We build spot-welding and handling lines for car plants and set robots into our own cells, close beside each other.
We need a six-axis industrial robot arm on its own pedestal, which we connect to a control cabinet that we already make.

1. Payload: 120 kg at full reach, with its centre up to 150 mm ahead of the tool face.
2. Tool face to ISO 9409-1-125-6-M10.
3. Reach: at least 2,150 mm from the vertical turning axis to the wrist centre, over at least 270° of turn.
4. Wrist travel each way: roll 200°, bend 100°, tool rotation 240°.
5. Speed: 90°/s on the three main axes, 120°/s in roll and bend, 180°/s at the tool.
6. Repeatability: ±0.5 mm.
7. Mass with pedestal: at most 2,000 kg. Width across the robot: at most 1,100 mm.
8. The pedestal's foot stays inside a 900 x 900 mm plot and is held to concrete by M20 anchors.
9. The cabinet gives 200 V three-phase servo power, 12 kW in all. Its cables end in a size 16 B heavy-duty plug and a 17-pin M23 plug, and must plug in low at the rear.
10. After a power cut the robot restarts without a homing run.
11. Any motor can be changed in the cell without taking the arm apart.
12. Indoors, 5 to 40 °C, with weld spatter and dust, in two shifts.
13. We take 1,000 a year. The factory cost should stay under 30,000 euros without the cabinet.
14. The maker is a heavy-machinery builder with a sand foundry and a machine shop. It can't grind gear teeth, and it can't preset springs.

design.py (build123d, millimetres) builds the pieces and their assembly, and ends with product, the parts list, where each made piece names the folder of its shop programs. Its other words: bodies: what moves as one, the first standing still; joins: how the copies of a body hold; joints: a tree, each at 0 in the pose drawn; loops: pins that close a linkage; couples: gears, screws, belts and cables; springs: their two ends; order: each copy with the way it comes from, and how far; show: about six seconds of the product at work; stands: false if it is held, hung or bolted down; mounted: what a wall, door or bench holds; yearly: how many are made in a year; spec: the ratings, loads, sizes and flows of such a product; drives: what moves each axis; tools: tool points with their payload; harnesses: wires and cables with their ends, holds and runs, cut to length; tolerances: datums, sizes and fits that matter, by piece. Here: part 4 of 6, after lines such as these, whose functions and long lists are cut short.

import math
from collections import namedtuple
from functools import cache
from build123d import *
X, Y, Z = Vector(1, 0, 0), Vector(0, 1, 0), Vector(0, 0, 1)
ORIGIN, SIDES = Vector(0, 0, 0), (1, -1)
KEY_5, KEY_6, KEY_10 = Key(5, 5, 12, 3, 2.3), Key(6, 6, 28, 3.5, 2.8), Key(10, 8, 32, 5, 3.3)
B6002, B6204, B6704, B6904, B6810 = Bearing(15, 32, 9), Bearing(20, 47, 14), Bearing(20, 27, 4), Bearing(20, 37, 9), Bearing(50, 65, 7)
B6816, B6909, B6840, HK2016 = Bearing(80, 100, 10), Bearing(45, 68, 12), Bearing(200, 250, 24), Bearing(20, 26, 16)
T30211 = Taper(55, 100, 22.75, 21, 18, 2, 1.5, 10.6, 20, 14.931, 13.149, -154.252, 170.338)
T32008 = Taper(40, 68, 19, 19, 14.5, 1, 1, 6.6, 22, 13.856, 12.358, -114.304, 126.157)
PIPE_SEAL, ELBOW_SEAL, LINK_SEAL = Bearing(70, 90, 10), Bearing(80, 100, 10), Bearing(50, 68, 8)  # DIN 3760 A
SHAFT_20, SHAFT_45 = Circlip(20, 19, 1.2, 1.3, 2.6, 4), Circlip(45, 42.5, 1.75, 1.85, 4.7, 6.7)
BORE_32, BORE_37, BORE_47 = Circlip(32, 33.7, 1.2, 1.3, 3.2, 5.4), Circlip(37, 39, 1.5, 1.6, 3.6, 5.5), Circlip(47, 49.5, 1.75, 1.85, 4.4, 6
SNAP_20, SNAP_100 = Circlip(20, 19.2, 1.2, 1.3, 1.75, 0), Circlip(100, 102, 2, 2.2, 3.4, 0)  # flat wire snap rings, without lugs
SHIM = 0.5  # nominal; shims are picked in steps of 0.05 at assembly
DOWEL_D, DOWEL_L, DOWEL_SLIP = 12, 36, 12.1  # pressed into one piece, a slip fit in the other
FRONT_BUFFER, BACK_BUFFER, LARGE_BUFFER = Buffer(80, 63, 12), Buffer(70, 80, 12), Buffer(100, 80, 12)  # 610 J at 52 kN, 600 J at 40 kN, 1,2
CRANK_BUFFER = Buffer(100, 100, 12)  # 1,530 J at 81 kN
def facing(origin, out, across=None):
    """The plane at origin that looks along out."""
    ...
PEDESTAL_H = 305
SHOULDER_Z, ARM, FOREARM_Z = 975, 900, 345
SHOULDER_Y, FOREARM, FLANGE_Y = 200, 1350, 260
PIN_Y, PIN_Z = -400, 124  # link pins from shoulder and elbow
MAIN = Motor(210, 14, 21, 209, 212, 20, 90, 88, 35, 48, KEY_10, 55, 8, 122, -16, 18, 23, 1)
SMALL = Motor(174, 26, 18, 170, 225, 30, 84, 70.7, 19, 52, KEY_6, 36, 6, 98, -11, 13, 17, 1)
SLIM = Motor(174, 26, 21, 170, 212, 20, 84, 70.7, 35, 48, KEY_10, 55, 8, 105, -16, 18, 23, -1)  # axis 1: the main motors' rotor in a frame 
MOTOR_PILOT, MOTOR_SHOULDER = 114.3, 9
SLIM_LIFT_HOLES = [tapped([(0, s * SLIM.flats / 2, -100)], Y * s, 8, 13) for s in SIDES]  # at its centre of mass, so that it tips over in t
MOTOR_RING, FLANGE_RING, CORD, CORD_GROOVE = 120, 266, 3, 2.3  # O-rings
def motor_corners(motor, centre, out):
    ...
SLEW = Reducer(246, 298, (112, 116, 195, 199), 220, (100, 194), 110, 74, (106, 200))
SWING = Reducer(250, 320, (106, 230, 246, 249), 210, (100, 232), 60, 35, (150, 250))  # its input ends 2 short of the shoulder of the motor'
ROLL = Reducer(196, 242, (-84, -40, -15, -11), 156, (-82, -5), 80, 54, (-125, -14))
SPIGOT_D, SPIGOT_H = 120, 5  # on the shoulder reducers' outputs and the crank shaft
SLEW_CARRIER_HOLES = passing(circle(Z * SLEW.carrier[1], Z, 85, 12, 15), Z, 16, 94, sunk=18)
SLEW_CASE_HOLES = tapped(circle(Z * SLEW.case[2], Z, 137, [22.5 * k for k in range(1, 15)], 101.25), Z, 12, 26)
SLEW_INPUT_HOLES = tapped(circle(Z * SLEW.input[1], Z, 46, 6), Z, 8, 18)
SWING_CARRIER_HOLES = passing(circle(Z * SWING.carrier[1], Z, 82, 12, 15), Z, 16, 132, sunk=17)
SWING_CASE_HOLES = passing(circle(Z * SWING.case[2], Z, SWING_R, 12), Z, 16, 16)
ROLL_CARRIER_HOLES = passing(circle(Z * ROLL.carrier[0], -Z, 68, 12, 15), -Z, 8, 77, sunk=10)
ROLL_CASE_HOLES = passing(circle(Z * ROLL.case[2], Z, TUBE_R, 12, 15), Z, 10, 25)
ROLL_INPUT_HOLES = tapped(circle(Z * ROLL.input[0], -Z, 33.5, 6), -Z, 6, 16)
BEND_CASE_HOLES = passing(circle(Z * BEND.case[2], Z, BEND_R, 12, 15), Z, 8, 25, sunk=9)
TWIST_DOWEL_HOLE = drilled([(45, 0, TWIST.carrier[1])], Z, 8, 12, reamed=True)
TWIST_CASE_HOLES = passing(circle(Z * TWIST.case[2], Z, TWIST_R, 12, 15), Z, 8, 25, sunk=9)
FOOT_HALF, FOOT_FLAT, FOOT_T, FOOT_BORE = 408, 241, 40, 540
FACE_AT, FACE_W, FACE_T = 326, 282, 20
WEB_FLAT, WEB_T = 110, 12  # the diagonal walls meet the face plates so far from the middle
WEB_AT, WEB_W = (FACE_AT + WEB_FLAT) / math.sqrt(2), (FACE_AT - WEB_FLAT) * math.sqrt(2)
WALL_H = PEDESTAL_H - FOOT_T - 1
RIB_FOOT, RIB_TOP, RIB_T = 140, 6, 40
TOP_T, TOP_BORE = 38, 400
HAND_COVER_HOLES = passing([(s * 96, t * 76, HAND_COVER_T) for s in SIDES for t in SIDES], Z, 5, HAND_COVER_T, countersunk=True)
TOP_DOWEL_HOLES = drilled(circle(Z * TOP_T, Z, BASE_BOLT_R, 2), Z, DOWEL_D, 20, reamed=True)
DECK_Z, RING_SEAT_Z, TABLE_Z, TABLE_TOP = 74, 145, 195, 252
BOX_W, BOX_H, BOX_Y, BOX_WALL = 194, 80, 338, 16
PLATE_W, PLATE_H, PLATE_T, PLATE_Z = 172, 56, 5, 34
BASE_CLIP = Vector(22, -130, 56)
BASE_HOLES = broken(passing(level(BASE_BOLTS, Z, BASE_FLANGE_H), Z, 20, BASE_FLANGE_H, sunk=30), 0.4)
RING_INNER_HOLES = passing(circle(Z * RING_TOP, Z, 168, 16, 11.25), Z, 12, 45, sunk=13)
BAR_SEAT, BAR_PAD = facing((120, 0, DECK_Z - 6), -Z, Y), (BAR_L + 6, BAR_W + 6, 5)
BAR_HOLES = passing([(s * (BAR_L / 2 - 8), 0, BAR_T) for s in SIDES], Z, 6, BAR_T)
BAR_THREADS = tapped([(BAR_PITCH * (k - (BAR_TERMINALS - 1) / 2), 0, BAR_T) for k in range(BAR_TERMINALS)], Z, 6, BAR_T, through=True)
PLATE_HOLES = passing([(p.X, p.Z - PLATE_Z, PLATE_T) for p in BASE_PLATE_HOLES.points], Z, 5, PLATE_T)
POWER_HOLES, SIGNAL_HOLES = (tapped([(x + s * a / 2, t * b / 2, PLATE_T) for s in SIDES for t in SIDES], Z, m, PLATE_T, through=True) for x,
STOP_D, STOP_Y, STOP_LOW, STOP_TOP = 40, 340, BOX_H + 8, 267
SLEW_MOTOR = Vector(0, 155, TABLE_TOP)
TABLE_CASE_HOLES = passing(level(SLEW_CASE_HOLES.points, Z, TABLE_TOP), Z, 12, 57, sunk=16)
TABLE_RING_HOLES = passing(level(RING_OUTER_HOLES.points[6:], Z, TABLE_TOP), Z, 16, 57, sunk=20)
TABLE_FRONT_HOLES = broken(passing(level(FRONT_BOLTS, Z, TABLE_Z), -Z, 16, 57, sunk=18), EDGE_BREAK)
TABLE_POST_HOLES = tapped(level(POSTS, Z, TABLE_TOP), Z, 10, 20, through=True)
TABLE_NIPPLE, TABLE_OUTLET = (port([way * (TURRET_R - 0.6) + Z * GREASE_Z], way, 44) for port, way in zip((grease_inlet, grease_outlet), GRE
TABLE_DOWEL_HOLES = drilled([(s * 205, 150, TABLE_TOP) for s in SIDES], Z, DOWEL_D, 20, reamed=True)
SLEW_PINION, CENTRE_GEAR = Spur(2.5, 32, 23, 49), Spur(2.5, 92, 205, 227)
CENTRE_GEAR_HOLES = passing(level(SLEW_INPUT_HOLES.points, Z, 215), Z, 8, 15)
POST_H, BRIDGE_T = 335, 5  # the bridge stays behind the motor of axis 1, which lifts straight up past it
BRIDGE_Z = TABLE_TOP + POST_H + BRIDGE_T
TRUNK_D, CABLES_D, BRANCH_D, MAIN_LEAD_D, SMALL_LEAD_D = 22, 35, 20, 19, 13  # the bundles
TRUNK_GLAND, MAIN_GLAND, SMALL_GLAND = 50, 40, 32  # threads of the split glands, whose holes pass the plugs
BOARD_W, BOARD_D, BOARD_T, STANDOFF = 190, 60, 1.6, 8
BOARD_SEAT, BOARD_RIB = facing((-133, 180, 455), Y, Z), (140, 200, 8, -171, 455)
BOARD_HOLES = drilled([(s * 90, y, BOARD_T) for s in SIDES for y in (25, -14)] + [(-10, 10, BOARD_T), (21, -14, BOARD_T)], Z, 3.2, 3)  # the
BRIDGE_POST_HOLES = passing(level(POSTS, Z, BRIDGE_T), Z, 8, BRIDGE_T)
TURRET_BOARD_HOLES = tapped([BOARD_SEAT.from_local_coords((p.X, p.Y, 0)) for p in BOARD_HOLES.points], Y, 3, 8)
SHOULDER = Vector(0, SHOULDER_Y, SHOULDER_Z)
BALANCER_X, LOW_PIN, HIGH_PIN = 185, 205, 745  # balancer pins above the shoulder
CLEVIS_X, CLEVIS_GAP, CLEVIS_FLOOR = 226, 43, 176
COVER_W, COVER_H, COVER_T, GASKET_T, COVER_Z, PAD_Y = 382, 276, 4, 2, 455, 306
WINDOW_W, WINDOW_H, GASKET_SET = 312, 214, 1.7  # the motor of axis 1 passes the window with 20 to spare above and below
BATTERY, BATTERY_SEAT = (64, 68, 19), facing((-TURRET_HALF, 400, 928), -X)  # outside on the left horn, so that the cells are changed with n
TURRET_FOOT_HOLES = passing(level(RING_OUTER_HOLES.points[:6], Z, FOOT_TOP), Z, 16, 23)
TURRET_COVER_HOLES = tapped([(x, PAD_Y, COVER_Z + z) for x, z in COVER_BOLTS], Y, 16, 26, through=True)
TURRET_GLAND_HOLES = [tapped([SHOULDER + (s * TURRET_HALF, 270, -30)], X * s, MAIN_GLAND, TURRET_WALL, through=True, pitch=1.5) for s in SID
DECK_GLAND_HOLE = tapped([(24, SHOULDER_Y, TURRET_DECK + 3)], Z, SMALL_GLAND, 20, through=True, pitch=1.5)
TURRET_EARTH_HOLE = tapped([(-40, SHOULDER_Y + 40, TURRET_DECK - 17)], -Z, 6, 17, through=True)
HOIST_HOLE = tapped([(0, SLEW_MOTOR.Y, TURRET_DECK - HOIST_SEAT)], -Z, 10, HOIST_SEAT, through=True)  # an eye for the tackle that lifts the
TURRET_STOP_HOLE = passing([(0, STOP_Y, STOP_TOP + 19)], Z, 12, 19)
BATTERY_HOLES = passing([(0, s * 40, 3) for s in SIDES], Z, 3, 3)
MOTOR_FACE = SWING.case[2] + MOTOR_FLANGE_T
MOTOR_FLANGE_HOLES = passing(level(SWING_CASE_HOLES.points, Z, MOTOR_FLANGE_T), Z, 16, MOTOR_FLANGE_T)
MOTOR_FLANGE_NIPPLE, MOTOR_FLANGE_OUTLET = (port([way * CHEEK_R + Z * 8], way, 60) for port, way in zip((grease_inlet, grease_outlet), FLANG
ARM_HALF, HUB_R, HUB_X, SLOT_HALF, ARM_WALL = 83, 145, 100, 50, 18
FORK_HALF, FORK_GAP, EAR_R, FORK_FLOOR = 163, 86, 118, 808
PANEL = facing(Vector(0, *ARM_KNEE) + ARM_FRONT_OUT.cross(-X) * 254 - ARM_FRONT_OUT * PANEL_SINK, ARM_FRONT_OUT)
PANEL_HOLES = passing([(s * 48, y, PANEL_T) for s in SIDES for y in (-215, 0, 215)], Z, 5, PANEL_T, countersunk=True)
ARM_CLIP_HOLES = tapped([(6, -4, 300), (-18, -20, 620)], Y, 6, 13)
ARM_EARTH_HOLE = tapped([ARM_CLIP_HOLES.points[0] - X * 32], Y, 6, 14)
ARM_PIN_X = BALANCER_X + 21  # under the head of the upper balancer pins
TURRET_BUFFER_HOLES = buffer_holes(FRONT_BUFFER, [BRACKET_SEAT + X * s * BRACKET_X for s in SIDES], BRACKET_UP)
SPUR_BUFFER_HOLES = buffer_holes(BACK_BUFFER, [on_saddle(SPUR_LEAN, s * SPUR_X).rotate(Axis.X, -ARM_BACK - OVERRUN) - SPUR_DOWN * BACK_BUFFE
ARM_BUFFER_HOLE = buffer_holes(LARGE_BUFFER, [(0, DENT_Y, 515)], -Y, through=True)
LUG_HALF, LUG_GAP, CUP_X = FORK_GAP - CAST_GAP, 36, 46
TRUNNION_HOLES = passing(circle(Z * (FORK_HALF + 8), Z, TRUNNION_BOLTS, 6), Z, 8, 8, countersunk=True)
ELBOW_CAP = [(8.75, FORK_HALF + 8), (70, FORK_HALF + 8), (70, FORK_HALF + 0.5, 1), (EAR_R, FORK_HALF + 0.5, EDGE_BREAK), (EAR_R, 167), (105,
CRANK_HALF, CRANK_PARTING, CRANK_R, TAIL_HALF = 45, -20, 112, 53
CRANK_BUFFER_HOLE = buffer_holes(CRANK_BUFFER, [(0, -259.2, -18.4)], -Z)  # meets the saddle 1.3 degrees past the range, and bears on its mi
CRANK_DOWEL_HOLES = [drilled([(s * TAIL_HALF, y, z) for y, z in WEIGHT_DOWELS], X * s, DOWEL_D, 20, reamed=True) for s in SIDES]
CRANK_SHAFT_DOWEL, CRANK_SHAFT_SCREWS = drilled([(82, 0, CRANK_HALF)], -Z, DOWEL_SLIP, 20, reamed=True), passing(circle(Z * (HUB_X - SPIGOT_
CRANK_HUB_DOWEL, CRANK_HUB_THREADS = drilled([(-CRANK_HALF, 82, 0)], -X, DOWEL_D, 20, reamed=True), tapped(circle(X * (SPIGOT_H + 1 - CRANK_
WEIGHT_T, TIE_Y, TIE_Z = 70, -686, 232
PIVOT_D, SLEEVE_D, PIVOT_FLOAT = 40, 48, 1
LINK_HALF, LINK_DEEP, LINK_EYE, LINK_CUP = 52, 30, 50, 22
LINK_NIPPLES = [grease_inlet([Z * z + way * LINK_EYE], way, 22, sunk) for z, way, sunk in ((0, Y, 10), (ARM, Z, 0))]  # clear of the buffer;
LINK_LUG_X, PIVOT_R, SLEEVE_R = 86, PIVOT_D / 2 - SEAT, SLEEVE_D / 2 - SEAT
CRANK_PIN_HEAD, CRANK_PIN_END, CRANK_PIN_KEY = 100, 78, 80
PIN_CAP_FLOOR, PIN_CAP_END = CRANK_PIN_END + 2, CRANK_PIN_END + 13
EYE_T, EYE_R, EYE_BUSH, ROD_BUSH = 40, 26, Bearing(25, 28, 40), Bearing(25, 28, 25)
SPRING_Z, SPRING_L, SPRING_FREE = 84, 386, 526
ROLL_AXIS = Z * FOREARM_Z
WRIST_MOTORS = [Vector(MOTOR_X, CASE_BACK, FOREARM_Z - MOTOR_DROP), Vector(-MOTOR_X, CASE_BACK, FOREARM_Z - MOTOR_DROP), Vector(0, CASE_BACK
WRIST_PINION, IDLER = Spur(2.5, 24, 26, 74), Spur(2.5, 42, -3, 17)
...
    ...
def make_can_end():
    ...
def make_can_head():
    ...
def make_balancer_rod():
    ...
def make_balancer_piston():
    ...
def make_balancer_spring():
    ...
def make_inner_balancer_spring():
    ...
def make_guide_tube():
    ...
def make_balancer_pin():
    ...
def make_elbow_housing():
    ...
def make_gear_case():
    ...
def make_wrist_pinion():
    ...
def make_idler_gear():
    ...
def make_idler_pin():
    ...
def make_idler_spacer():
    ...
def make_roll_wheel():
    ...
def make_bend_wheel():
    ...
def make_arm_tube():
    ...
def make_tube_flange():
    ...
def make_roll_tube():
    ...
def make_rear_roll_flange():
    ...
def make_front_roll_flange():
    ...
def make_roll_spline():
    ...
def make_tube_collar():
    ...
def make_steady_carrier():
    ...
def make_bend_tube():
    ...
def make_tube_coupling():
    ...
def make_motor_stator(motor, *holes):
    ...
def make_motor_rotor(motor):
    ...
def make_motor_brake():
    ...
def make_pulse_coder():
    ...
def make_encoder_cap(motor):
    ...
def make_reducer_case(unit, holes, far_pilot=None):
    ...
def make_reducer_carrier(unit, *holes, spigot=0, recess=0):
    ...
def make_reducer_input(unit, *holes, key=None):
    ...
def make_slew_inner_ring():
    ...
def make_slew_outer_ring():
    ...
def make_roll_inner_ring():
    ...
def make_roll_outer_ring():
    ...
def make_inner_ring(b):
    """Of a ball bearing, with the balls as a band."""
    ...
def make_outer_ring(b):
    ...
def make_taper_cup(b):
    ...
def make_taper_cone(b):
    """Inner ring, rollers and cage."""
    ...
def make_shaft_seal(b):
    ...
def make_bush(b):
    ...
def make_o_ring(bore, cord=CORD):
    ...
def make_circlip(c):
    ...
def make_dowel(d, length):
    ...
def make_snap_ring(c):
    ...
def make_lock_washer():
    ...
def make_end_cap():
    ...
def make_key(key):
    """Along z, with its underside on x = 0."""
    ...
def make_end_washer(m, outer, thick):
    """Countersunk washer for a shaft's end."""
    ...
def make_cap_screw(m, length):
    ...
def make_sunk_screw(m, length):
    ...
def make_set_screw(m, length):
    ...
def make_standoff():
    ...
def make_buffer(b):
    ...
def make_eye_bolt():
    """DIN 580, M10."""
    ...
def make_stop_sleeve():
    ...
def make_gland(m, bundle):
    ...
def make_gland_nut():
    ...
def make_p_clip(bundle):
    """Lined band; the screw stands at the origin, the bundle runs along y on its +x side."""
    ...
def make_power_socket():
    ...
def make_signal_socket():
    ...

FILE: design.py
def make_battery_box():
    width, length, height = BATTERY
    with BuildPart() as box:
        along_z(oblong(width, length, 3), 0, height)
        along_z(oblong(16, length + 22, 4), 0, 3)
        drill(BATTERY_HOLES)
    return box.part


# ======================================================================== where each copy stands, and on which body
def at(origin, out, across=None):
    return facing(origin, out, across).location


def on(body, *places):
    return [(body, place) for place in places]


def shifted(entries, *steps, body=None):
    return [(body or own, place * step) for own, place in entries for step in steps]


def seats(frame, holes, lift=0):
    """Where the heads of screws bear in these holes."""
    return [frame * at(p + holes.out * (lift - holes.bore_depth), holes.out) for p in holes.points]


def keyed(key, shaft_d, z):
    return Pos(shaft_d / 2 - key.seat, 0, z)


def half_pitch(gear):
    return Rot(0, 0, 180 / gear.teeth)


QUARTERS = (0, 90, 180, 270)
PEDESTAL_SIDES = on("ground", *[Rot(0, 0, a) * at((FACE_AT, 0, FOOT_T + WALL_H / 2), X) for a in QUARTERS[::2]])
IN_BASE = Pos(0, 0, PEDESTAL_H)
IN_PLATE = IN_BASE * at((0, -BOX_Y, PLATE_Z), -Y)
IN_BASE_CLIP = IN_BASE * at(BASE_CLIP, -Z, -X)
IN_BRIDGE = IN_BASE * Pos(0, 0, BRIDGE_Z - BRIDGE_T)
IN_TRUNK_GLAND, IN_BOARD, IN_BATTERY = IN_BRIDGE * at(ORIGIN, -Z), IN_BASE * BOARD_SEAT.offset(STANDOFF).location, IN_BASE * BATTERY_SEAT.location
IN_ARM = IN_BASE * Pos(SHOULDER)
IN_ELBOW, IN_LINK = IN_ARM * Pos(0, 0, ARM), IN_ARM * Pos(0, PIN_Y, PIN_Z)
IN_CHEEKS, IN_EARS = ([frame * at(ORIGIN, X * s) for s in SIDES] for frame in (IN_ARM, IN_ELBOW))
IN_WEIGHTS = [IN_ARM * at(X * s * TAIL_HALF, X) for s in SIDES]
IN_FOREARM, IN_CORE = IN_ELBOW * at(ROLL_AXIS, Y), IN_ELBOW * at(ROLL_AXIS, Y, -X)
IN_WHEELS = IN_ELBOW * at(ROLL_AXIS, Y, -Z) * half_pitch(ROLL_WHEEL).inverse()
TUBE_FLANGES = [IN_FOREARM * Pos(0, 0, ROLL.case[2]), IN_FOREARM * at(Z * ROLL_BEARING_Y, -Z)]
IN_STEADY = IN_CORE * Pos(0, 0, STEADY_Y)
STEADY_BEARINGS = [IN_STEADY * Pos(0, 0, z) for z in (0, STEADY_L - B6704.width)]
IN_WRIST = IN_ELBOW * Pos(0, FOREARM, FOREARM_Z)
IN_NECK, IN_BEND, IN_SIDE, IN_TWIST = (IN_WRIST * at(ORIGIN, out) for out in (-Y, X, -X, Y))
IN_PINION = IN_WHEELS * at(Z * FOREARM, -Z)
IN_TUBE_COUPLING = IN_PINION * Pos(0, 0, -TUBE_COUPLING_END)
IN_CROWN = IN_BEND * Rot(0, 0, -180 / BEND_WHEEL.teeth * BEND_PINION.teeth / CROWN.teeth)
IN_SIDE_IDLER = IN_SIDE * Pos(HEAD_Y / 2, 0, 0) * half_pitch(MITRE).inverse()

SLEW_STATOR = on("turret", IN_BASE * at(SLEW_MOTOR, -Z, Y))
SLEW_ROTOR = shifted(SLEW_STATOR, half_pitch(SLEW_PINION), body="rotor 1")
MAIN_STATORS = on("turret", *[IN_ARM * at(X * s * MOTOR_FACE, X * -s, Z * s) for s in SIDES])
MAIN_ROTORS = [(f"rotor {n}", IN_ARM * at(X * s * MOTOR_FACE, X * -s)) for n, s in zip((2, 3), SIDES)]
TRAINS = [WRIST_MOTORS[2] - m for m in WRIST_MOTORS[:2]]
SMALL_STATORS = on("upper arm", *[IN_ELBOW * at(m, Y) for m in WRIST_MOTORS])
SMALL_ROTORS = [(f"rotor {n}", IN_ELBOW * at(m, Y, way)) for n, m, way in zip((4, 5, 6), WRIST_MOTORS, TRAINS + [-X])]
MOTOR_FLANGES = shifted(on("turret", *IN_CHEEKS), Pos(0, 0, SWING.case[2]))
SLEW_STOP = on("turret", IN_BASE * Pos(0, STOP_Y, 0))
ARM_GLANDS = on("turret", *seats(IN_BASE, DECK_GLAND_HOLE)) + on("upper arm", *seats(IN_ELBOW, HOUSING_GLAND_HOLE))
ARM_CLIPS, SMALL_GLANDS = seats(IN_ARM, ARM_CLIP_HOLES), seats(IN_ELBOW, CASE_GLAND_HOLES)
IN_BAR = IN_BASE * BAR_SEAT.location
EARTHS = {"turret": (IN_BASE, TURRET_EARTH_HOLE), "lower arm": (IN_ARM, ARM_EARTH_HOLE), "upper arm": (IN_ELBOW, CASE_EARTH_HOLE), "ground": (IN_BAR, BAR_THREADS)}
EARTH_POINTS = [(body, place) for body, (frame, holes) in EARTHS.items() for place in seats(frame, holes, 1)]  # on ring terminals, on bare metal
MAIN_GLANDS = [place for holes in TURRET_GLAND_HOLES for place in seats(IN_BASE, holes)]
TIE = on("crank", IN_ARM * at((0, TIE_Y, TIE_Z), X))
LINK_PIVOTS = [(body, IN_LINK * at(Z * z, X * s)) for body, z in (("crank", 0), ("upper arm", ARM)) for s in SIDES]
IN_CRANK_PIN = IN_LINK * at(ORIGIN, X, -Y)
HANDS = tuple(zip(("right", "left"), SIDES))
CANS, RODS = ([(f"{hand} {part}", IN_ARM * Pos(s * BALANCER_X, 0, LOW_PIN)) for hand, s in HANDS] for part in ("can", "rod"))
EYES = shifted(CANS, at(X * EYE_T / 2, -X)) + shifted(RODS, at((-EYE_T / 2, 0, HIGH_PIN - LOW_PIN), X))
IDLER_PINS = [IN_ELBOW * at((p.X, 0, p.Z), Y, way) for p, way in zip(IDLERS, TRAINS)]
IDLER_GEARS = [(f"idler {n}", pin * Pos(0, 0, y) * half_pitch(IDLER)) for n, pin, y in zip((4, 5), IDLER_PINS, (IDLER_Y + IDLER_STEP, IDLER_Y))]
GEAR_WASHERS = shifted(SMALL_ROTORS[:2], Pos(0, 0, SMALL.reach + 1)) + shifted(on("upper arm", *IDLER_PINS), Pos(0, 0, IDLER_END)) + on("upper arm", *seats(IN_ELBOW, CASE_IDLER_HOLES))
CROSS_SHAFTS = [(f"cross shaft {n}", IN_SIDE * Pos(y, 0, 0) * half_pitch(MITRE)) for n, y in ((1, 0), (2, HEAD_Y))]
MITRES = on("rotor 6", IN_WRIST * at(ORIGIN, -Y, -X)) + CROSS_SHAFTS + on("twist input", IN_WRIST * at(Y * HEAD_Y, Y, -X))
CORE_COUPLINGS = shifted(SMALL_ROTORS[2:], Pos(0, 0, MOTOR_SHOULDER)) + shifted(MITRES[:1], Pos(0, 0, 2 - TWIST_SHAFT_END - COUPLING_L / 2))
SHAFT_WASHERS = shifted(MITRES, at(Z * MITRE_FACE, -Z)) + shifted(CROSS_SHAFTS + on("head", IN_SIDE_IDLER), Pos(0, 0, SPUR_END)) + on("head", *seats(IN_SIDE, GEAR_ARM_PIN_HOLE))
CROSS_SEATS = (Pos(0, 0, MITRE_BACK), Pos(0, 0, OUTER_X - B6002.width))
IN_TOP = Pos(0, 0, PEDESTAL_H - TOP_T)
DOWELLED = [*[("crank", IN_ARM, holes) for holes in CRANK_DOWEL_HOLES], ("upper arm", IN_ELBOW, HOUSING_DOWEL_HOLES), ("ground", IN_TOP, TOP_DOWEL_HOLES),
            ("turret", IN_BASE, TABLE_DOWEL_HOLES), ("crank", IN_ARM, CRANK_HUB_DOWEL)]
GEAR_ROOMS = [("turret", IN_BASE, TABLE_NIPPLE, TABLE_OUTLET), *[(*flange, MOTOR_FLANGE_NIPPLE, MOTOR_FLANGE_OUTLET) for flange in MOTOR_FLANGES],
              *[("upper arm", IN_ELBOW, *ports) for ports in zip(CASE_NIPPLES, CASE_OUTLETS)], ("wrist", IN_WRIST, WRIST_NIPPLE, WRIST_OUTLET),
              ("head", IN_SIDE, GEAR_ARM_NIPPLE, GEAR_ARM_OUTLET), ("head", IN_WRIST, HEAD_NIPPLE, HEAD_OUTLET)]
GREASED = GEAR_ROOMS + [("upper arm", IN_ELBOW, HOUSING_NIPPLES), *[("link", IN_LINK, holes) for holes in LINK_NIPPLES]]

PLACES = {
    # pedestal
    "Pedestal foot": on("ground", Location()),
    "Pedestal face": on("ground", *[Rot(0, 0, a) * at((FACE_AT, 0, FOOT_T + WALL_H / 2), X) for a in QUARTERS[1::2]]),
    "Pedestal side": PEDESTAL_SIDES,
    "Pedestal web": on("ground", *[Rot(0, 0, a + 45) * at((WEB_AT - WEB_T, 0, FOOT_T + WALL_H / 2), X) for a in QUARTERS]),
    "Pedestal rib": on("ground", *[Rot(0, 0, a + 45) * at((WEB_AT, RIB_T / 2, FOOT_T), -Y) for a in QUARTERS]),
    "Pedestal top": on("ground", IN_TOP),
    "Hand hole cover": shifted(PEDESTAL_SIDES, Pos(0, 0, FACE_T)),
    "Hand hole cover screw": shifted(PEDESTAL_SIDES, *seats(Pos(0, 0, FACE_T), HAND_COVER_HOLES)),
    # base and axis 1
    "Base": on("ground", IN_BASE),
    "Base screw": on("ground", *seats(IN_BASE, BASE_HOLES)),
    "Connector plate": on("ground", IN_PLATE),
    "Connector plate screw": on("ground", *seats(IN_PLATE, PLATE_HOLES)),
    "Power socket": on("ground", IN_PLATE),
    "Signal socket": on("ground", IN_PLATE),
    "Power socket screw": on("ground", *seats(IN_PLATE, POWER_HOLES, 4)),
    "Signal socket screw": on("ground", *seats(IN_PLATE, SIGNAL_HOLES, 3)),
    "Earth bar": on("ground", IN_BAR),
    "Earth bar screw, thread lock": on("ground", *seats(IN_BAR, BAR_HOLES)),
    "Earth stud": shifted(EARTH_POINTS, Pos(0, 0, 1.6)),
    "Earth washer": EARTH_POINTS,
    "Base cable clip": on("ground", IN_BASE_CLIP),
    "Slew reducer case": on("turret", IN_BASE),
    "Slew reducer carrier": on("ground", IN_BASE),
    "Slew reducer input": on("slew input", IN_BASE),
    "Slew carrier screw": on("ground", *seats(IN_BASE, SLEW_CARRIER_HOLES)),
    "Slew inner ring": on("ground", IN_BASE),
    "Slew outer ring": on("turret", IN_BASE),
    "Inner ring screw": on("ground", *seats(IN_BASE, RING_INNER_HOLES)),
    "Slew stop buffer": SLEW_STOP,
    "Slew stop pin": SLEW_STOP,
    "Slew stop screw, thread lock": on("turret", *seats(IN_BASE, TURRET_STOP_HOLE)),
    "Cable pipe": on("ground", IN_BASE),
    "Pipe liner": on("ground", IN_BASE),
    "Centre gear": on("slew input", IN_BASE),
    "Centre gear screw, thread lock": on("slew input", *seats(IN_BASE, CENTRE_GEAR_HOLES)),
    "Turntable": on("turret", IN_BASE),
    "Pipe seal": on("turret", IN_BASE * Pos(0, 0, TABLE_TOP - PIPE_SEAL.width)),
    "Slew case screw": on("turret", *seats(IN_BASE, TABLE_CASE_HOLES)),
    "Outer ring screw": on("turret", *seats(IN_BASE, TABLE_RING_HOLES)),
    "Slew pinion": SLEW_ROTOR,
    "Slew pinion washer": shifted(SLEW_ROTOR, Pos(0, 0, SLIM.reach + 1)),
    "Slew pinion screw, thread lock": shifted(SLEW_ROTOR, Pos(0, 0, SLIM.reach + 6.2)),
    "Slew motor stator": SLEW_STATOR,
    "Slew motor rotor": SLEW_ROTOR,
    "Slew motor brake": SLEW_STATOR,
    "Slew motor encoder": SLEW_STATOR,
    "Slew encoder cap": SLEW_STATOR,
    "Slew motor key": shifted(SLEW_ROTOR, keyed(KEY_10, SLIM.shaft, (MOTOR_SHOULDER + SLIM.reach) / 2)),
    "Slew motor screw, thread lock": shifted(SLEW_STATOR, *[at(p, -Z) for p in motor_corners(SLIM, Z * -SLIM.plate, -Z)]),
    # motors of axes 2 and 3
    "Main motor stator": MAIN_STATORS,
    "Main motor rotor": MAIN_ROTORS,
    "Main motor brake": MAIN_STATORS,
    "Main motor encoder": MAIN_STATORS,
    "Main encoder cap": MAIN_STATORS,
    "Main motor key": shifted(MAIN_ROTORS, keyed(KEY_10, MAIN.shaft, (MOTOR_SHOULDER + MAIN.reach) / 2)),
    "Main motor screw, thread lock": shifted(MAIN_STATORS, *[at(p, -Z) for p in motor_corners(MAIN, Z * -MAIN.plate, -Z)]),
    "Motor O-ring": shifted(SLEW_STATOR + MAIN_STATORS + SMALL_STATORS, Pos(0, 0, -CORD_GROOVE / 2)),
    # inside the turret
    "Bridge post": on("turret", *seats(IN_BASE, TABLE_POST_HOLES)),
    "Cable bridge": on("turret", IN_BRIDGE),
    "Bridge screw, thread lock": on("turret", *seats(IN_BRIDGE, BRIDGE_POST_HOLES)),
    "Trunk cable gland": on("turret", IN_TRUNK_GLAND),
    "Trunk gland nut": on("turret", IN_BRIDGE * Pos(0, 0, BRIDGE_T)),
    "Arm cable gland": ARM_GLANDS,
    "Board standoff": on("turret", *seats(IN_BASE, TURRET_BOARD_HOLES)),
    "Junction board": on("turret", IN_BOARD),
    "Board screw": on("turret", *seats(IN_BOARD, BOARD_HOLES)),
    "Battery box": on("turret", IN_BATTERY),
    "Battery box screw": on("turret", *seats(IN_BATTERY, BATTERY_HOLES)),
    "Hoist eye, thread lock": on("turret", *seats(IN_BASE, HOIST_HOLE)),
    # turret and shoulder
    "Turret": on("turret", IN_BASE),
    "Turret rear screw": on("turret", *seats(IN_BASE, TURRET_FOOT_HOLES)),
    "Turret front screw": on("turret", *seats(IN_BASE, TABLE_FRONT_HOLES)),
    "Cover gasket": on("turret", IN_BASE * at((0, PAD_Y, COVER_Z), Y)),
    "Turret cover": on("turret", IN_BASE * at((0, PAD_Y + GASKET_SET, COVER_Z), Y)),
    "Turret cover screw, thread lock": on("turret", *seats(IN_BASE, TURRET_COVER_HOLES, GASKET_SET + COVER_T)),
    "Main cable gland": on("turret", *MAIN_GLANDS),
    "Stop buffer": on("turret", *seats(IN_BASE, TURRET_BUFFER_HOLES)),
    "Tall stop buffer": on("lower arm", *seats(IN_ARM, SPUR_BUFFER_HOLES)),
    "Large stop buffer": on("lower arm", *seats(IN_ARM, ARM_BUFFER_HOLE)),
    "Crank stop buffer": on("crank", *seats(IN_ARM, CRANK_BUFFER_HOLE)),
    "Swing reducer case": on("turret", *IN_CHEEKS),
    "Swing reducer carrier": list(zip(("lower arm", "crank"), IN_CHEEKS)),
    "Swing reducer input": list(zip(("rotor 2", "rotor 3"), IN_CHEEKS)),
    "Arm hub screw": on("lower arm", *seats(IN_CHEEKS[0], SWING_CARRIER_HOLES)),
    "Crank hub screw": on("crank", *seats(IN_CHEEKS[1], SWING_CARRIER_HOLES)),
    "Flange O-ring": shifted(MOTOR_FLANGES, Pos(0, 0, -CORD_GROOVE / 2)),
    "Motor flange": MOTOR_FLANGES,
    "Motor flange screw": shifted(MOTOR_FLANGES, *seats(Location(), MOTOR_FLANGE_HOLES)),
    # lower arm and elbow
    "Lower arm": on("lower arm", IN_ARM),
    "Arm bearing inner ring": on("crank", IN_CHEEKS[1] * Pos(0, 0, HUB_X - B6840.width)),
    "Arm bearing outer ring": on("lower arm", IN_CHEEKS[1] * Pos(0, 0, HUB_X - B6840.width)),
    "Arm cover": on("lower arm", IN_ARM * PANEL.location),
    "Arm cover screw, thread lock": on("lower arm", *seats(IN_ARM * PANEL.location, PANEL_HOLES)),
    "Arm cable clip": on("lower arm", *ARM_CLIPS),
    "Cable clip screw, thread lock": shifted(on("ground", IN_BASE_CLIP) + on("lower arm", *ARM_CLIPS), Pos(0, 0, 2)),
    "Elbow trunnion": on("lower arm", *IN_EARS),
    "Trunnion shim": shifted(on("lower arm", *IN_EARS), *[Pos(0, 0, FORK_HALF) * Rot(0, 0, a) for a in QUARTERS[::2]]),
    "Trunnion screw, thread lock": shifted(on("lower arm", *IN_EARS), *seats(Location(), TRUNNION_HOLES)),
    "Elbow bearing cup": shifted(on("upper arm", *IN_EARS), Pos(0, 0, CUP_X)),
    "Elbow bearing cone": shifted(on("lower arm", *IN_EARS), Pos(0, 0, CUP_X)),
    "Elbow seal": shifted(on("upper arm", *IN_EARS), at(Z * (LUG_HALF - 1), -Z)),
    "Elbow end cap": shifted(on("upper arm", *IN_EARS), Pos(0, 0, LUG_GAP + 1)),
    "Elbow cap": on("lower arm", *IN_EARS),
    "Elbow cap screw, thread lock": shifted(on("lower arm", *IN_EARS), Pos(0, 0, ELBOW_CAP[-1][1])),
    # crank and link
    "Crank": on("crank", IN_ARM),
    "Crank shaft": on("crank", IN_CHEEKS[1]),
    "Crank shaft screw, thread lock": on("crank", *seats(IN_CHEEKS[1], CRANK_SHAFT_SCREWS)),
    "Right counterweight": on("crank", IN_WEIGHTS[0]),
    "Left counterweight": on("crank", IN_WEIGHTS[1]),
    "Counterweight screw": on("crank", *[p for s, frame in zip(SIDES, IN_WEIGHTS) for p in seats(frame, weight_holes(s)[0])]),
    "Dowel": [(body, place) for body, frame, holes in DOWELLED for place in seats(frame, holes, -DOWEL_L / 2)],
    "Tie rod": TIE,
    "Tie spacer": TIE,
    "Link": on("link", IN_LINK),
    "Crank pin": on("crank", IN_CRANK_PIN),
    "Crank pin key": on("crank", IN_CRANK_PIN * keyed(KEY_6, SLEEVE_D, CRANK_PIN_KEY)),
    "Crank pin cap": LINK_PIVOTS[1:2],
    "Crank pin screw, thread lock": shifted(LINK_PIVOTS[1:2], Pos(0, 0, PIN_CAP_END)),
    "Link pin": LINK_PIVOTS[2:3],
    "Lug sleeve": LINK_PIVOTS[3:],
    "Link bearing cup": shifted(LINK_PIVOTS, Pos(0, 0, LINK_CUP), body="link"),
    "Link bearing cone": shifted(LINK_PIVOTS, Pos(0, 0, LINK_CUP)),
    "Link seal": shifted(LINK_PIVOTS, at(Z * (LINK_HALF - 1), -Z), body="link"),
    "Pivot shim": shifted(LINK_PIVOTS, Pos(0, 0, LINK_CUP - SHIM)),
    "Cone spacer": LINK_PIVOTS[::2],
    "Pivot ring": LINK_PIVOTS,
    "Pivot nut": on("crank", *[IN_ARM * at((s * (TAIL_HALF + WEIGHT_T), TIE_Y, TIE_Z), X * s, Z) for s in SIDES]) + on("upper arm", *[IN_LINK * at((s * LINK_LUG_X, 0, ARM), X * s, Z) for s in SIDES]),
    # balancers
    "Balancer can": CANS,
    "Can end": CANS,
    "Can head": CANS,
    "Rod bush": shifted(CANS, Pos(0, 0, SPRING_Z + SPRING_L)),
    "Balancer spring": shifted(CANS, Pos(0, 0, SPRING_Z)),
    "Inner balancer spring": shifted(CANS, Pos(0, 0, SPRING_Z)),
    "Balancer rod": RODS,
    "Balancer piston": RODS,
    "Guide tube": RODS,
    "Balancer eye": EYES[:2],
    "Rod eye": EYES[2:],
    "Eye bush": EYES,
    "Balancer pin": on("turret", *[IN_ARM * at((s * CLEVIS_X, 0, LOW_PIN), X * s, Z) for s in SIDES]) + on("lower arm", *[IN_ARM * at((s * ARM_PIN_X, 0, HIGH_PIN), X * s, Z) for s in SIDES]),
    # upper arm and the gears of axes 4 and 5
    "Elbow housing": on("upper arm", IN_ELBOW),
    "Gear case": on("upper arm", IN_ELBOW),
    "Gear case screw": on("upper arm", *seats(IN_ELBOW, CASE_HOLES)),
    "Wrist cable gland": on("upper arm", *SMALL_GLANDS),
    "Wrist motor stator": SMALL_STATORS,
    "Wrist motor rotor": SMALL_ROTORS,
    "Wrist motor brake": SMALL_STATORS,
    "Wrist motor encoder": SMALL_STATORS,
    "Wrist encoder cap": SMALL_STATORS,
    "Wrist motor key": shifted(SMALL_ROTORS, keyed(KEY_6, SMALL.shaft, (MOTOR_SHOULDER + SMALL.reach) / 2)),
    "Wrist motor screw, thread lock": shifted(SMALL_STATORS, *[at(p, -Z) for p in motor_corners(SMALL, Z * -SMALL.plate, -Z)]),
    "Wrist pinion": SMALL_ROTORS[:2],
    "Gear washer": GEAR_WASHERS,
    "Gear washer screw, thread lock": shifted(GEAR_WASHERS, Pos(0, 0, 4)),

    "Idler pin": on("upper arm", *IDLER_PINS),
    "Idler spacer": on("upper arm", IDLER_PINS[0] * Pos(0, 0, IDLER_Y), IDLER_PINS[1] * Pos(0, 0, IDLER_Y + B6204.width)),
    "Idler bearing inner ring": shifted(IDLER_GEARS, Location(), body="upper arm"),
    "Idler bearing outer ring": IDLER_GEARS,
    "Idler circlip": shifted(IDLER_GEARS, Pos(0, 0, B6204.width)),
    "Idler gear": IDLER_GEARS,
    "Roll wheel": on("roll input", IN_WHEELS),
    "Roll wheel screw, thread lock": on("roll input", *seats(IN_WHEELS, ROLL_WHEEL_HOLES)),
    "Bend wheel": on("bend shaft", IN_WHEELS),
    "Wheel bearing inner ring": on("bend shaft", IN_WHEELS * Pos(0, 0, WHEEL_SEAT[0])),
    "Wheel bearing outer ring": on("roll input", IN_WHEELS * Pos(0, 0, WHEEL_SEAT[0])),
    "Wheel snap ring": on("roll input", IN_WHEELS * Pos(0, 0, WHEEL_SEAT[0] - SNAP_100.thick)),
    "Roll reducer case": on("upper arm", IN_FOREARM),
    "Roll reducer carrier": on("wrist", IN_FOREARM),
    "Roll reducer input": on("roll input", IN_WHEELS),
    "Roll carrier screw": on("wrist", *seats(IN_FOREARM, ROLL_CARRIER_HOLES)),
    # forearm
    "Arm tube": on("upper arm", IN_FOREARM),
    "Tube flange": on("upper arm", *TUBE_FLANGES),
    "Tube root screw": on("upper arm", *seats(TUBE_FLANGES[0], TUBE_FLANGE_HOLES)),
    "Tube end screw": on("upper arm", *seats(TUBE_FLANGES[1], TUBE_FLANGE_HOLES)),
    "Roll bearing inner ring": on("wrist", IN_NECK * Pos(0, 0, -NECK_Y)),
    "Roll bearing outer ring": on("upper arm", IN_FOREARM * Pos(0, 0, ROLL_BEARING_Y)),
    "Roll tube": on("wrist", IN_FOREARM),
    "Rear roll flange": on("wrist", IN_FOREARM * Pos(0, 0, ROLL.carrier[1])),
    "Roll spline": on("wrist", TUBE_FLANGES[1]),
    "Front roll flange": on("wrist", TUBE_FLANGES[1]),
    "Wrist neck dowel": on("wrist", *seats(TUBE_FLANGES[1], ROLL_FRONT_HOLES[1], -NECK_DOWEL_L)),
    "Wrist neck screw, thread lock": on("wrist", *seats(TUBE_FLANGES[1], ROLL_FRONT_HOLES[0])),
    "Bend tube": on("bend shaft", IN_WHEELS),
    "Tube collar": on("bend shaft", IN_WHEELS),
    "Steady bearing inner ring": on("rotor 6", *STEADY_BEARINGS),
    "Steady bearing outer ring": on("bend shaft", *STEADY_BEARINGS),
    "Steady carrier": on("bend shaft", IN_STEADY),
    "Steady O-ring": on("bend shaft", *[IN_STEADY * Pos(0, 0, z) for z in STEADY_RINGS]),
    "Steady circlip": on("rotor 6", *[IN_STEADY * Pos(0, 0, z) for z in (-SNAP_20.thick, STEADY_L)]),
    "Tube coupling": on("bend shaft", IN_TUBE_COUPLING),
    "Tube key": on("bend shaft", *[IN_WHEELS * keyed(KEY_6, BEND_TUBE_D, z) for z in (*BEND_TUBE_KEYS, FOREARM - PINION_KEY)]),
    "Tube set screw, thread lock": on("bend shaft", *seats(IN_WHEELS, BEND_WHEEL_HOLE, -1.5), *seats(IN_TUBE_COUPLING, TUBE_COUPLING_HOLE, -1.5)),
    "Core shaft": on("rotor 6", IN_CORE),
    "Core coupling": CORE_COUPLINGS,
    "Core key": on("rotor 6", *[IN_CORE * keyed(KEY_6, CORE_D, z) for z in (*CORE_KEYS, FOREARM - TWIST_KEY)]),
    "Core set screw, thread lock": shifted(CORE_COUPLINGS, *seats(Location(), CORE_COUPLING_HOLE, -0.5)),
    # wrist
    "Wrist housing": on("wrist", IN_WRIST),
    "Bevel cartridge": on("wrist", IN_NECK),
    "Cartridge shim": on("wrist", IN_NECK * Pos(0, 0, -NECK_Y)),
    "Cartridge screw": on("wrist", *seats(IN_NECK, CARTRIDGE_HOLES)),
    "Bend pinion": on("bend shaft", IN_PINION),
    "Pinion bearing inner ring": on("bend shaft", IN_PINION * Pos(0, 0, CARTRIDGE_Z[0]), IN_PINION * Pos(0, 0, CARTRIDGE_Z[1] - B6909.width)),
    "Pinion bearing outer ring": on("wrist", IN_PINION * Pos(0, 0, CARTRIDGE_Z[0]), IN_PINION * Pos(0, 0, CARTRIDGE_Z[1] - B6909.width)),
    "Pinion circlip": on("bend shaft", IN_PINION * Pos(0, 0, CARTRIDGE_Z[1])),
    "Crown gear": on("bend input", IN_CROWN),
    "Crown shim": on("bend input", IN_CROWN * Pos(0, 0, CROWN_SEAT)),
    "Crown gear screw, thread lock": on("bend input", *seats(IN_CROWN, CROWN_HOLES)),
    "Bend reducer case": on("wrist", IN_BEND),
    "Bend reducer carrier": on("head", IN_BEND),
    "Bend reducer input": on("bend input", IN_CROWN),
    "Bend case screw": on("wrist", *seats(IN_BEND, BEND_CASE_HOLES)),
    "Twist shaft": MITRES[:1],
    "Needle bearing": on("bend shaft", IN_PINION * Pos(0, 0, 67 - HK2016.width)),
    "Twist shaft bearing inner ring": on("rotor 6", IN_PINION * Pos(0, 0, TWIST_SEAT)),
    "Twist shaft bearing outer ring": on("bend shaft", IN_PINION * Pos(0, 0, TWIST_SEAT)),
    "Twist shaft circlip": shifted(MITRES[:1], Pos(0, 0, TWIST_SEAT - SHAFT_20.thick), Pos(0, 0, TWIST_CLIP)),
    "Twist shaft spacer": MITRES[:1],
    "Pinion bore circlip": on("bend shaft", IN_PINION * Pos(0, 0, TWIST_SEAT + B6904.width)),
    "Mitre gear": MITRES,
    "Mitre shim": MITRES,
    "Gear key": shifted(MITRES, keyed(KEY_5, B6002.bore, MITRE_KEY)) + shifted(CROSS_SHAFTS, keyed(KEY_5, B6002.bore, SPUR_KEY)),
    "Shaft washer": SHAFT_WASHERS,
    "Shaft washer screw, thread lock": shifted(SHAFT_WASHERS, Pos(0, 0, 3.3)),
    "Cross shaft": CROSS_SHAFTS,
    "Cross bearing inner ring": shifted(CROSS_SHAFTS, *CROSS_SEATS) + on("head", IN_SIDE_IDLER * Pos(0, 0, SPUR_END - B6002.width)),
    "Cross bearing outer ring": shifted(CROSS_SHAFTS[:1], *CROSS_SEATS, body="wrist") + shifted(CROSS_SHAFTS[1:], *CROSS_SEATS, body="head") + on("side idler", IN_SIDE_IDLER * Pos(0, 0, SPUR_END - B6002.width)),
    "Wrist side cover": on("wrist", IN_SIDE),
    "Side cover screw": on("wrist", *seats(IN_SIDE, SIDE_COVER_HOLES)),
    "Gear arm bearing inner ring": on("wrist", IN_SIDE * Pos(0, 0, SIDE_X)),
    "Gear arm bearing outer ring": on("head", IN_SIDE * Pos(0, 0, SIDE_X)),
    "Gear arm": on("head", IN_SIDE),
    "Gear arm screw": on("head", *seats(IN_SIDE, GEAR_ARM_HOLES)),
    "Side gear": CROSS_SHAFTS,
    "Side idler": on("side idler", IN_SIDE_IDLER),
    "Side idler circlip": on("side idler", IN_SIDE_IDLER * Pos(0, 0, SPUR_END)),
    "Side idler pin": on("head", IN_SIDE_IDLER),
    "Gear arm lid": on("head", IN_SIDE * Pos(0, 0, GEAR_RIM)),
    "Gear arm lid screw, thread lock": on("head", *seats(IN_SIDE * Pos(0, 0, GEAR_RIM), LID_HOLES)),
    "Wrist head": on("head", IN_WRIST),
    "Wrist head screw, thread lock": on("head", *seats(IN_WRIST, HEAD_ARM_HOLES)),
    "Twist reducer case": on("head", IN_TWIST),
    "Twist reducer carrier": on("flange", IN_TWIST),
    "Twist reducer input": shifted(MITRES[3:], Pos(0, 0, -HEAD_Y)),
    "Twist case screw": on("head", *seats(IN_TWIST, TWIST_CASE_HOLES)),
    "Tool flange": on("flange", IN_TWIST),
    "Tool flange dowel": on("flange", *seats(IN_TWIST, TWIST_DOWEL_HOLE, -10)),
    "Tool flange screw, thread lock": on("flange", *seats(IN_TWIST, TOOL_FLANGE_HOLES)),
    "Flange lid": on("flange", IN_TWIST * Pos(0, 0, PILOT_FLOOR)),
    "Grease nipple": [(body, place) for body, frame, inlet, *_ in GREASED for place in seats(frame, inlet)],
    "Grease outlet plug": [(body, *seats(frame, outlet)) for body, frame, _, outlet in GEAR_ROOMS],
}


def placed(name, piece):
    return [place * piece for _, place in PLACES[name]]


if __name__ == "__main__":
    assembly = Compound(children=[
        *placed("Pedestal foot", make_pedestal_foot()),  # Pedestal foot
        *placed("Pedestal face", make_pedestal_face()),  # Pedestal face
        *placed("Pedestal side", make_pedestal_side()),  # Pedestal side
        *placed("Pedestal web", make_pedestal_web()),  # Pedestal web
        *placed("Pedestal rib", make_pedestal_rib()),  # Pedestal rib
        *placed("Pedestal top", make_pedestal_top()),  # Pedestal top
        *placed("Hand hole cover", make_hand_hole_cover()),  # Hand hole cover
        *placed("Hand hole cover screw", make_sunk_screw(5, 12)),  # Hand hole cover screw
        *placed("Base", make_base()),  # Base
        *placed("Base screw", make_cap_screw(20, 70)),  # Base screw
        *placed("Connector plate", make_connector_plate()),  # Connector plate
        *placed("Connector plate screw", make_cap_screw(5, 12)),  # Connector plate screw
        *placed("Power socket", make_power_socket()),  # Power socket
        *placed("Signal socket", make_signal_socket()),  # Signal socket
        *placed("Power socket screw", make_cap_screw(4, 8)),  # Power socket screw
        *placed("Signal socket screw", make_cap_screw(2.5, 6)),  # Signal socket screw
        *placed("Earth bar", make_earth_bar()),  # Earth bar
        *placed("Earth bar screw, thread lock", make_cap_screw(6, 20)),  # Earth bar screw, thread lock
        *placed("Earth stud", make_cap_screw(6, 12)),  # Earth stud
        *placed("Earth washer", make_lock_washer()),  # Earth washer
        *placed("Base cable clip", make_p_clip(TRUNK_D)),  # Base cable clip
        *placed("Slew reducer case", make_reducer_case(SLEW, SLEW_CASE_HOLES)),  # Slew reducer case
        *placed("Slew reducer carrier", make_reducer_carrier(SLEW, SLEW_CARRIER_HOLES)),  # Slew reducer carrier
        *placed("Slew reducer input", make_reducer_input(SLEW, SLEW_INPUT_HOLES)),  # Slew reducer input
        *placed("Slew carrier screw", make_cap_screw(16, 100)),  # Slew carrier screw
        *placed("Slew inner ring", make_slew_inner_ring()),  # Slew inner ring
        *placed("Slew outer ring", make_slew_outer_ring()),  # Slew outer ring
        *placed("Inner ring screw", make_cap_screw(12, 50)),  # Inner ring screw
        *placed("Slew stop buffer", make_stop_sleeve()),  # Slew stop buffer
        *placed("Slew stop pin", make_slew_stop_pin()),  # Slew stop pin
        *placed("Slew stop screw, thread lock", make_cap_screw(12, 35)),  # Slew stop screw, thread lock
        *placed("Cable pipe", make_cable_pipe()),  # Cable pipe
        *placed("Pipe liner", make_pipe_liner()),  # Pipe liner
        *placed("Centre gear", make_centre_gear()),  # Centre gear
        *placed("Centre gear screw, thread lock", make_cap_screw(8, 30)),  # Centre gear screw, thread lock
        *placed("Turntable", make_turntable()),  # Turntable
        *placed("Pipe seal", make_shaft_seal(PIPE_SEAL)),  # Pipe seal
        *placed("Slew case screw", make_cap_screw(12, 60)),  # Slew case screw
        *placed("Outer ring screw", make_cap_screw(16, 60)),  # Outer ring screw
        *placed("Slew pinion", make_slew_pinion()),  # Slew pinion
        *placed("Slew pinion washer", make_end_washer(8, 45, 5.2)),  # Slew pinion washer
        *placed("Slew pinion screw, thread lock", make_sunk_screw(8, 20)),  # Slew pinion screw, thread lock
        *placed("Slew motor stator", make_motor_stator(SLIM, *SLIM_LIFT_HOLES)),  # Slew motor stator
        *placed("Slew motor rotor", make_motor_rotor(SLIM)),  # Slew motor rotor
        *placed("Slew motor brake", make_motor_brake()),  # Slew motor brake
        *placed("Slew motor encoder", make_pulse_coder()),  # Slew motor encoder
        *placed("Slew encoder cap", make_encoder_cap(SLIM)),  # Slew encoder cap
        *placed("Slew motor key", make_key(KEY_10)),  # Slew motor key
        *placed("Slew motor screw, thread lock", make_cap_screw(12, 40)),  # Slew motor screw, thread lock
        *placed("Main motor stator", make_motor_stator(MAIN)),  # Main motor stator
        *placed("Main motor rotor", make_motor_rotor(MAIN)),  # Main motor rotor
        *placed("Main motor brake", make_motor_brake()),  # Main motor brake
        *placed("Main motor encoder", make_pulse_coder()),  # Main motor encoder
        *placed("Main encoder cap", make_encoder_cap(MAIN)),  # Main encoder cap
        *placed("Main motor key", make_key(KEY_10)),  # Main motor key
        *placed("Main motor screw, thread lock", make_cap_screw(12, 35)),  # Main motor screw, thread lock
        *placed("Motor O-ring", make_o_ring(MOTOR_RING)),  # Motor O-ring
        *placed("Bridge post", make_bridge_post()),  # Bridge post
        *placed("Cable bridge", make_cable_bridge()),  # Cable bridge
        *placed("Bridge screw, thread lock", make_cap_screw(8, 16)),  # Bridge screw, thread lock
        *placed("Trunk cable gland", make_gland(TRUNK_GLAND, CABLES_D)),  # Trunk cable gland
        *placed("Trunk gland nut", make_gland_nut()),  # Trunk gland nut
        *placed("Arm cable gland", make_gland(SMALL_GLAND, BRANCH_D)),  # Arm cable gland
        *placed("Board standoff", make_standoff()),  # Board standoff
        *placed("Junction board", make_junction_board()),  # Junction board
        *placed("Board screw", make_cap_screw(3, 6)),  # Board screw
        *placed("Battery box", make_battery_box()),  # Battery box
        *placed("Battery box screw", make_cap_screw(3, 8)),  # Battery box screw
        *placed("Hoist eye, thread lock", make_eye_bolt()),  # Hoist eye, thread lock
        *placed("Turret", make_turret()),  # Turret
        *placed("Turret rear screw", make_cap_screw(16, 100)),  # Turret rear screw
        *placed("Turret front screw", make_cap_screw(16, 60)),  # Turret front screw
        *placed("Cover gasket", make_cover_gasket()),  # Cover gasket
        *placed("Turret cover", make_turret_cover()),  # Turret cover
        *placed("Turret cover screw, thread lock", make_cap_screw(16, 30)),  # Turret cover screw, thread lock
        *placed("Main cable gland", make_gland(MAIN_GLAND, MAIN_LEAD_D)),  # Main cable gland
        *placed("Stop buffer", make_buffer(FRONT_BUFFER)),  # Stop buffer
        *placed("Tall stop buffer", make_buffer(BACK_BUFFER)),  # Tall stop buffer
        *placed("Large stop buffer", make_buffer(LARGE_BUFFER)),  # Large stop buffer
        *placed("Crank stop buffer", make_buffer(CRANK_BUFFER)),  # Crank stop buffer
        *placed("Swing reducer case", make_reducer_case(SWING, SWING_CASE_HOLES, SWING.carrier_d + 20)),  # Swing reducer case
        *placed("Swing reducer carrier", make_reducer_carrier(SWING, SWING_CARRIER_HOLES, spigot=SPIGOT_D)),  # Swing reducer carrier
        *placed("Swing reducer input", make_reducer_input(SWING, key=KEY_10)),  # Swing reducer input
        *placed("Arm hub screw", make_cap_screw(16, 150)),  # Arm hub screw
        *placed("Crank hub screw", make_cap_screw(16, 200)),  # Crank hub screw
        *placed("Flange O-ring", make_o_ring(FLANGE_RING)),  # Flange O-ring
        *placed("Motor flange", make_motor_flange()),  # Motor flange
        *placed("Motor flange screw", make_cap_screw(16, 60)),  # Motor flange screw
        *placed("Lower arm", make_lower_arm()),  # Lower arm
        *placed("Arm bearing inner ring", make_inner_ring(B6840)),  # Arm bearing inner ring
        *placed("Arm bearing outer ring", make_outer_ring(B6840)),  # Arm bearing outer ring
        *placed("Arm cover", make_arm_cover()),  # Arm cover
        *placed("Arm cover screw, thread lock", make_sunk_screw(5, 12)),  # Arm cover screw, thread lock
        *placed("Arm cable clip", make_p_clip(BRANCH_D)),  # Arm cable clip
        *placed("Cable clip screw, thread lock", make_cap_screw(6, 12)),  # Cable clip screw, thread lock
        *placed("Elbow trunnion", make_elbow_trunnion()),  # Elbow trunnion
        *placed("Trunnion shim", make_trunnion_shim()),  # Trunnion shim
        *placed("Trunnion screw, thread lock", make_sunk_screw(8, 20)),  # Trunnion screw, thread lock
        *placed("Elbow bearing cup", make_taper_cup(T30211)),  # Elbow bearing cup
        *placed("Elbow bearing cone", make_taper_cone(T30211)),  # Elbow bearing cone
        *placed("Elbow seal", make_shaft_seal(ELBOW_SEAL)),  # Elbow seal
        *placed("Elbow end cap", make_end_cap()),  # Elbow end cap
        *placed("Elbow cap", make_elbow_cap()),  # Elbow cap
        *placed("Elbow cap screw, thread lock", make_cap_screw(16, 30)),  # Elbow cap screw, thread lock
        *placed("Crank", make_crank()),  # Crank
        *placed("Crank shaft", make_crank_shaft()),  # Crank shaft
        *placed("Crank shaft screw, thread lock", make_cap_screw(8, 60)),  # Crank shaft screw, thread lock
        *placed("Right counterweight", make_right_counterweight()),  # Right counterweight
        *placed("Left counterweight", make_left_counterweight()),  # Left counterweight
        *placed("Counterweight screw", make_cap_screw(16, 90)),  # Counterweight screw
        *placed("Dowel", make_dowel(DOWEL_D, DOWEL_L)),  # Dowel
        *placed("Tie rod", make_tie_rod()),  # Tie rod
        *placed("Tie spacer", make_tie_spacer()),  # Tie spacer
        *placed("Link", make_link()),  # Link
        *placed("Crank pin", make_crank_pin()),  # Crank pin
        *placed("Crank pin key", make_key(KEY_6)),  # Crank pin key
        *placed("Crank pin cap", make_crank_pin_cap()),  # Crank pin cap
        *placed("Crank pin screw, thread lock", make_cap_screw(16, 40)),  # Crank pin screw, thread lock
        *placed("Link pin", make_link_pin()),  # Link pin
        *placed("Lug sleeve", make_lug_sleeve()),  # Lug sleeve
        *placed("Link bearing cup", make_taper_cup(T32008)),  # Link bearing cup
        *placed("Link bearing cone", make_taper_cone(T32008)),  # Link bearing cone
        *placed("Link seal", make_shaft_seal(LINK_SEAL)),  # Link seal
        *placed("Pivot shim", make_pivot_shim()),  # Pivot shim
        *placed("Cone spacer", make_cone_spacer()),  # Cone spacer
        *placed("Pivot ring", make_pivot_ring()),  # Pivot ring
        *placed("Pivot nut", make_pivot_nut()),  # Pivot nut
        *placed("Balancer can", make_balancer_can()),  # Balancer can
        *placed("Can end", make_can_end()),  # Can end
        *placed("Can head", make_can_head()),  # Can head
        *placed("Rod bush", make_bush(ROD_BUSH)),  # Rod bush
        *placed("Balancer spring", make_balancer_spring()),  # Balancer spring
        *placed("Inner balancer spring", make_inner_balancer_spring()),  # Inner balancer spring
        *placed("Balancer rod", make_balancer_rod()),  # Balancer rod
        *placed("Balancer piston", make_balancer_piston()),  # Balancer piston
        *placed("Guide tube", make_guide_tube()),  # Guide tube
        *placed("Balancer eye", make_balancer_eye()),  # Balancer eye
        *placed("Rod eye", make_rod_eye()),  # Rod eye
        *placed("Eye bush", make_bush(EYE_BUSH)),  # Eye bush
        *placed("Balancer pin", make_balancer_pin()),  # Balancer pin
        *placed("Elbow housing", make_elbow_housing()),  # Elbow housing
        *placed("Gear case", make_gear_case()),  # Gear case
        *placed("Gear case screw", make_cap_screw(10, 130)),  # Gear case screw
        *placed("Wrist cable gland", make_gland(SMALL_GLAND, SMALL_LEAD_D)),  # Wrist cable gland
        *placed("Wrist motor stator", make_motor_stator(SMALL)),  # Wrist motor stator
        *placed("Wrist motor rotor", make_motor_rotor(SMALL)),  # Wrist motor rotor
        *placed("Wrist motor brake", make_motor_brake()),  # Wrist motor brake
        *placed("Wrist motor encoder", make_pulse_coder()),  # Wrist motor encoder
        *placed("Wrist encoder cap", make_encoder_cap(SMALL)),  # Wrist encoder cap
        *placed("Wrist motor key", make_key(KEY_6)),  # Wrist motor key
        *placed("Wrist motor screw, thread lock", make_cap_screw(12, 40)),  # Wrist motor screw, thread lock
        *placed("Wrist pinion", make_wrist_pinion()),  # Wrist pinion
        *placed("Gear washer", make_end_washer(6, 28, 4)),  # Gear washer
        *placed("Gear washer screw, thread lock", make_sunk_screw(6, 16)),  # Gear washer screw, thread lock
        *placed("Idler pin", make_idler_pin()),  # Idler pin
        *placed("Idler spacer", make_idler_spacer()),  # Idler spacer
        *placed("Idler bearing inner ring", make_inner_ring(B6204)),  # Idler bearing inner ring
        *placed("Idler bearing outer ring", make_outer_ring(B6204)),  # Idler bearing outer ring
        *placed("Idler circlip", make_circlip(BORE_47)),  # Idler circlip
        *placed("Idler gear", make_idler_gear()),  # Idler gear
        *placed("Roll wheel", make_roll_wheel()),  # Roll wheel
        *placed("Roll wheel screw, thread lock", make_cap_screw(6, 25)),  # Roll wheel screw, thread lock
        *placed("Bend wheel", make_bend_wheel()),  # Bend wheel
        *placed("Wheel bearing inner ring", make_inner_ring(B6816)),  # Wheel bearing inner ring
        *placed("Wheel bearing outer ring", make_outer_ring(B6816)),  # Wheel bearing outer ring
        *placed("Wheel snap ring", make_snap_ring(SNAP_100)),  # Wheel snap ring
        *placed("Roll reducer case", make_reducer_case(ROLL, ROLL_CASE_HOLES)),  # Roll reducer case
        *placed("Roll reducer carrier", make_reducer_carrier(ROLL, ROLL_CARRIER_HOLES, recess=ROLL_BEARING.bore)),  # Roll reducer carrier
        *placed("Roll reducer input", make_reducer_input(ROLL, ROLL_INPUT_HOLES)),  # Roll reducer input
        *placed("Roll carrier screw", make_cap_screw(8, 80)),  # Roll carrier screw
        *placed("Arm tube", make_arm_tube()),  # Arm tube
        *placed("Tube flange", make_tube_flange()),  # Tube flange
        *placed("Tube root screw", make_cap_screw(10, 65)),  # Tube root screw
        *placed("Tube end screw", make_cap_screw(10, 40)),  # Tube end screw
        *placed("Roll bearing inner ring", make_roll_inner_ring()),  # Roll bearing inner ring
        *placed("Roll bearing outer ring", make_roll_outer_ring()),  # Roll bearing outer ring
        *placed("Roll tube", make_roll_tube()),  # Roll tube
        *placed("Rear roll flange", make_rear_roll_flange()),  # Rear roll flange
        *placed("Roll spline", make_roll_spline()),  # Roll spline
        *placed("Front roll flange", make_front_roll_flange()),  # Front roll flange
        *placed("Wrist neck dowel", make_dowel(NECK_DOWEL_D, NECK_DOWEL_L)),  # Wrist neck dowel
        *placed("Wrist neck screw, thread lock", make_cap_screw(10, 65)),  # Wrist neck screw, thread lock
        *placed("Bend tube", make_bend_tube()),  # Bend tube
        *placed("Tube collar", make_tube_collar()),  # Tube collar
        *placed("Steady bearing inner ring", make_inner_ring(B6704)),  # Steady bearing inner ring
        *placed("Steady bearing outer ring", make_outer_ring(B6704)),  # Steady bearing outer ring
        *placed("Steady carrier", make_steady_carrier()),  # Steady carrier
        *placed("Steady O-ring", make_o_ring(STEADY_RING, STEADY_CORD)),  # Steady O-ring
        *placed("Steady circlip", make_snap_ring(SNAP_20)),  # Steady circlip
        *placed("Tube coupling", make_tube_coupling()),  # Tube coupling
        *placed("Tube key", make_key(KEY_6)),  # Tube key
        *placed("Tube set screw, thread lock", make_set_screw(6, 8)),  # Tube set screw, thread lock
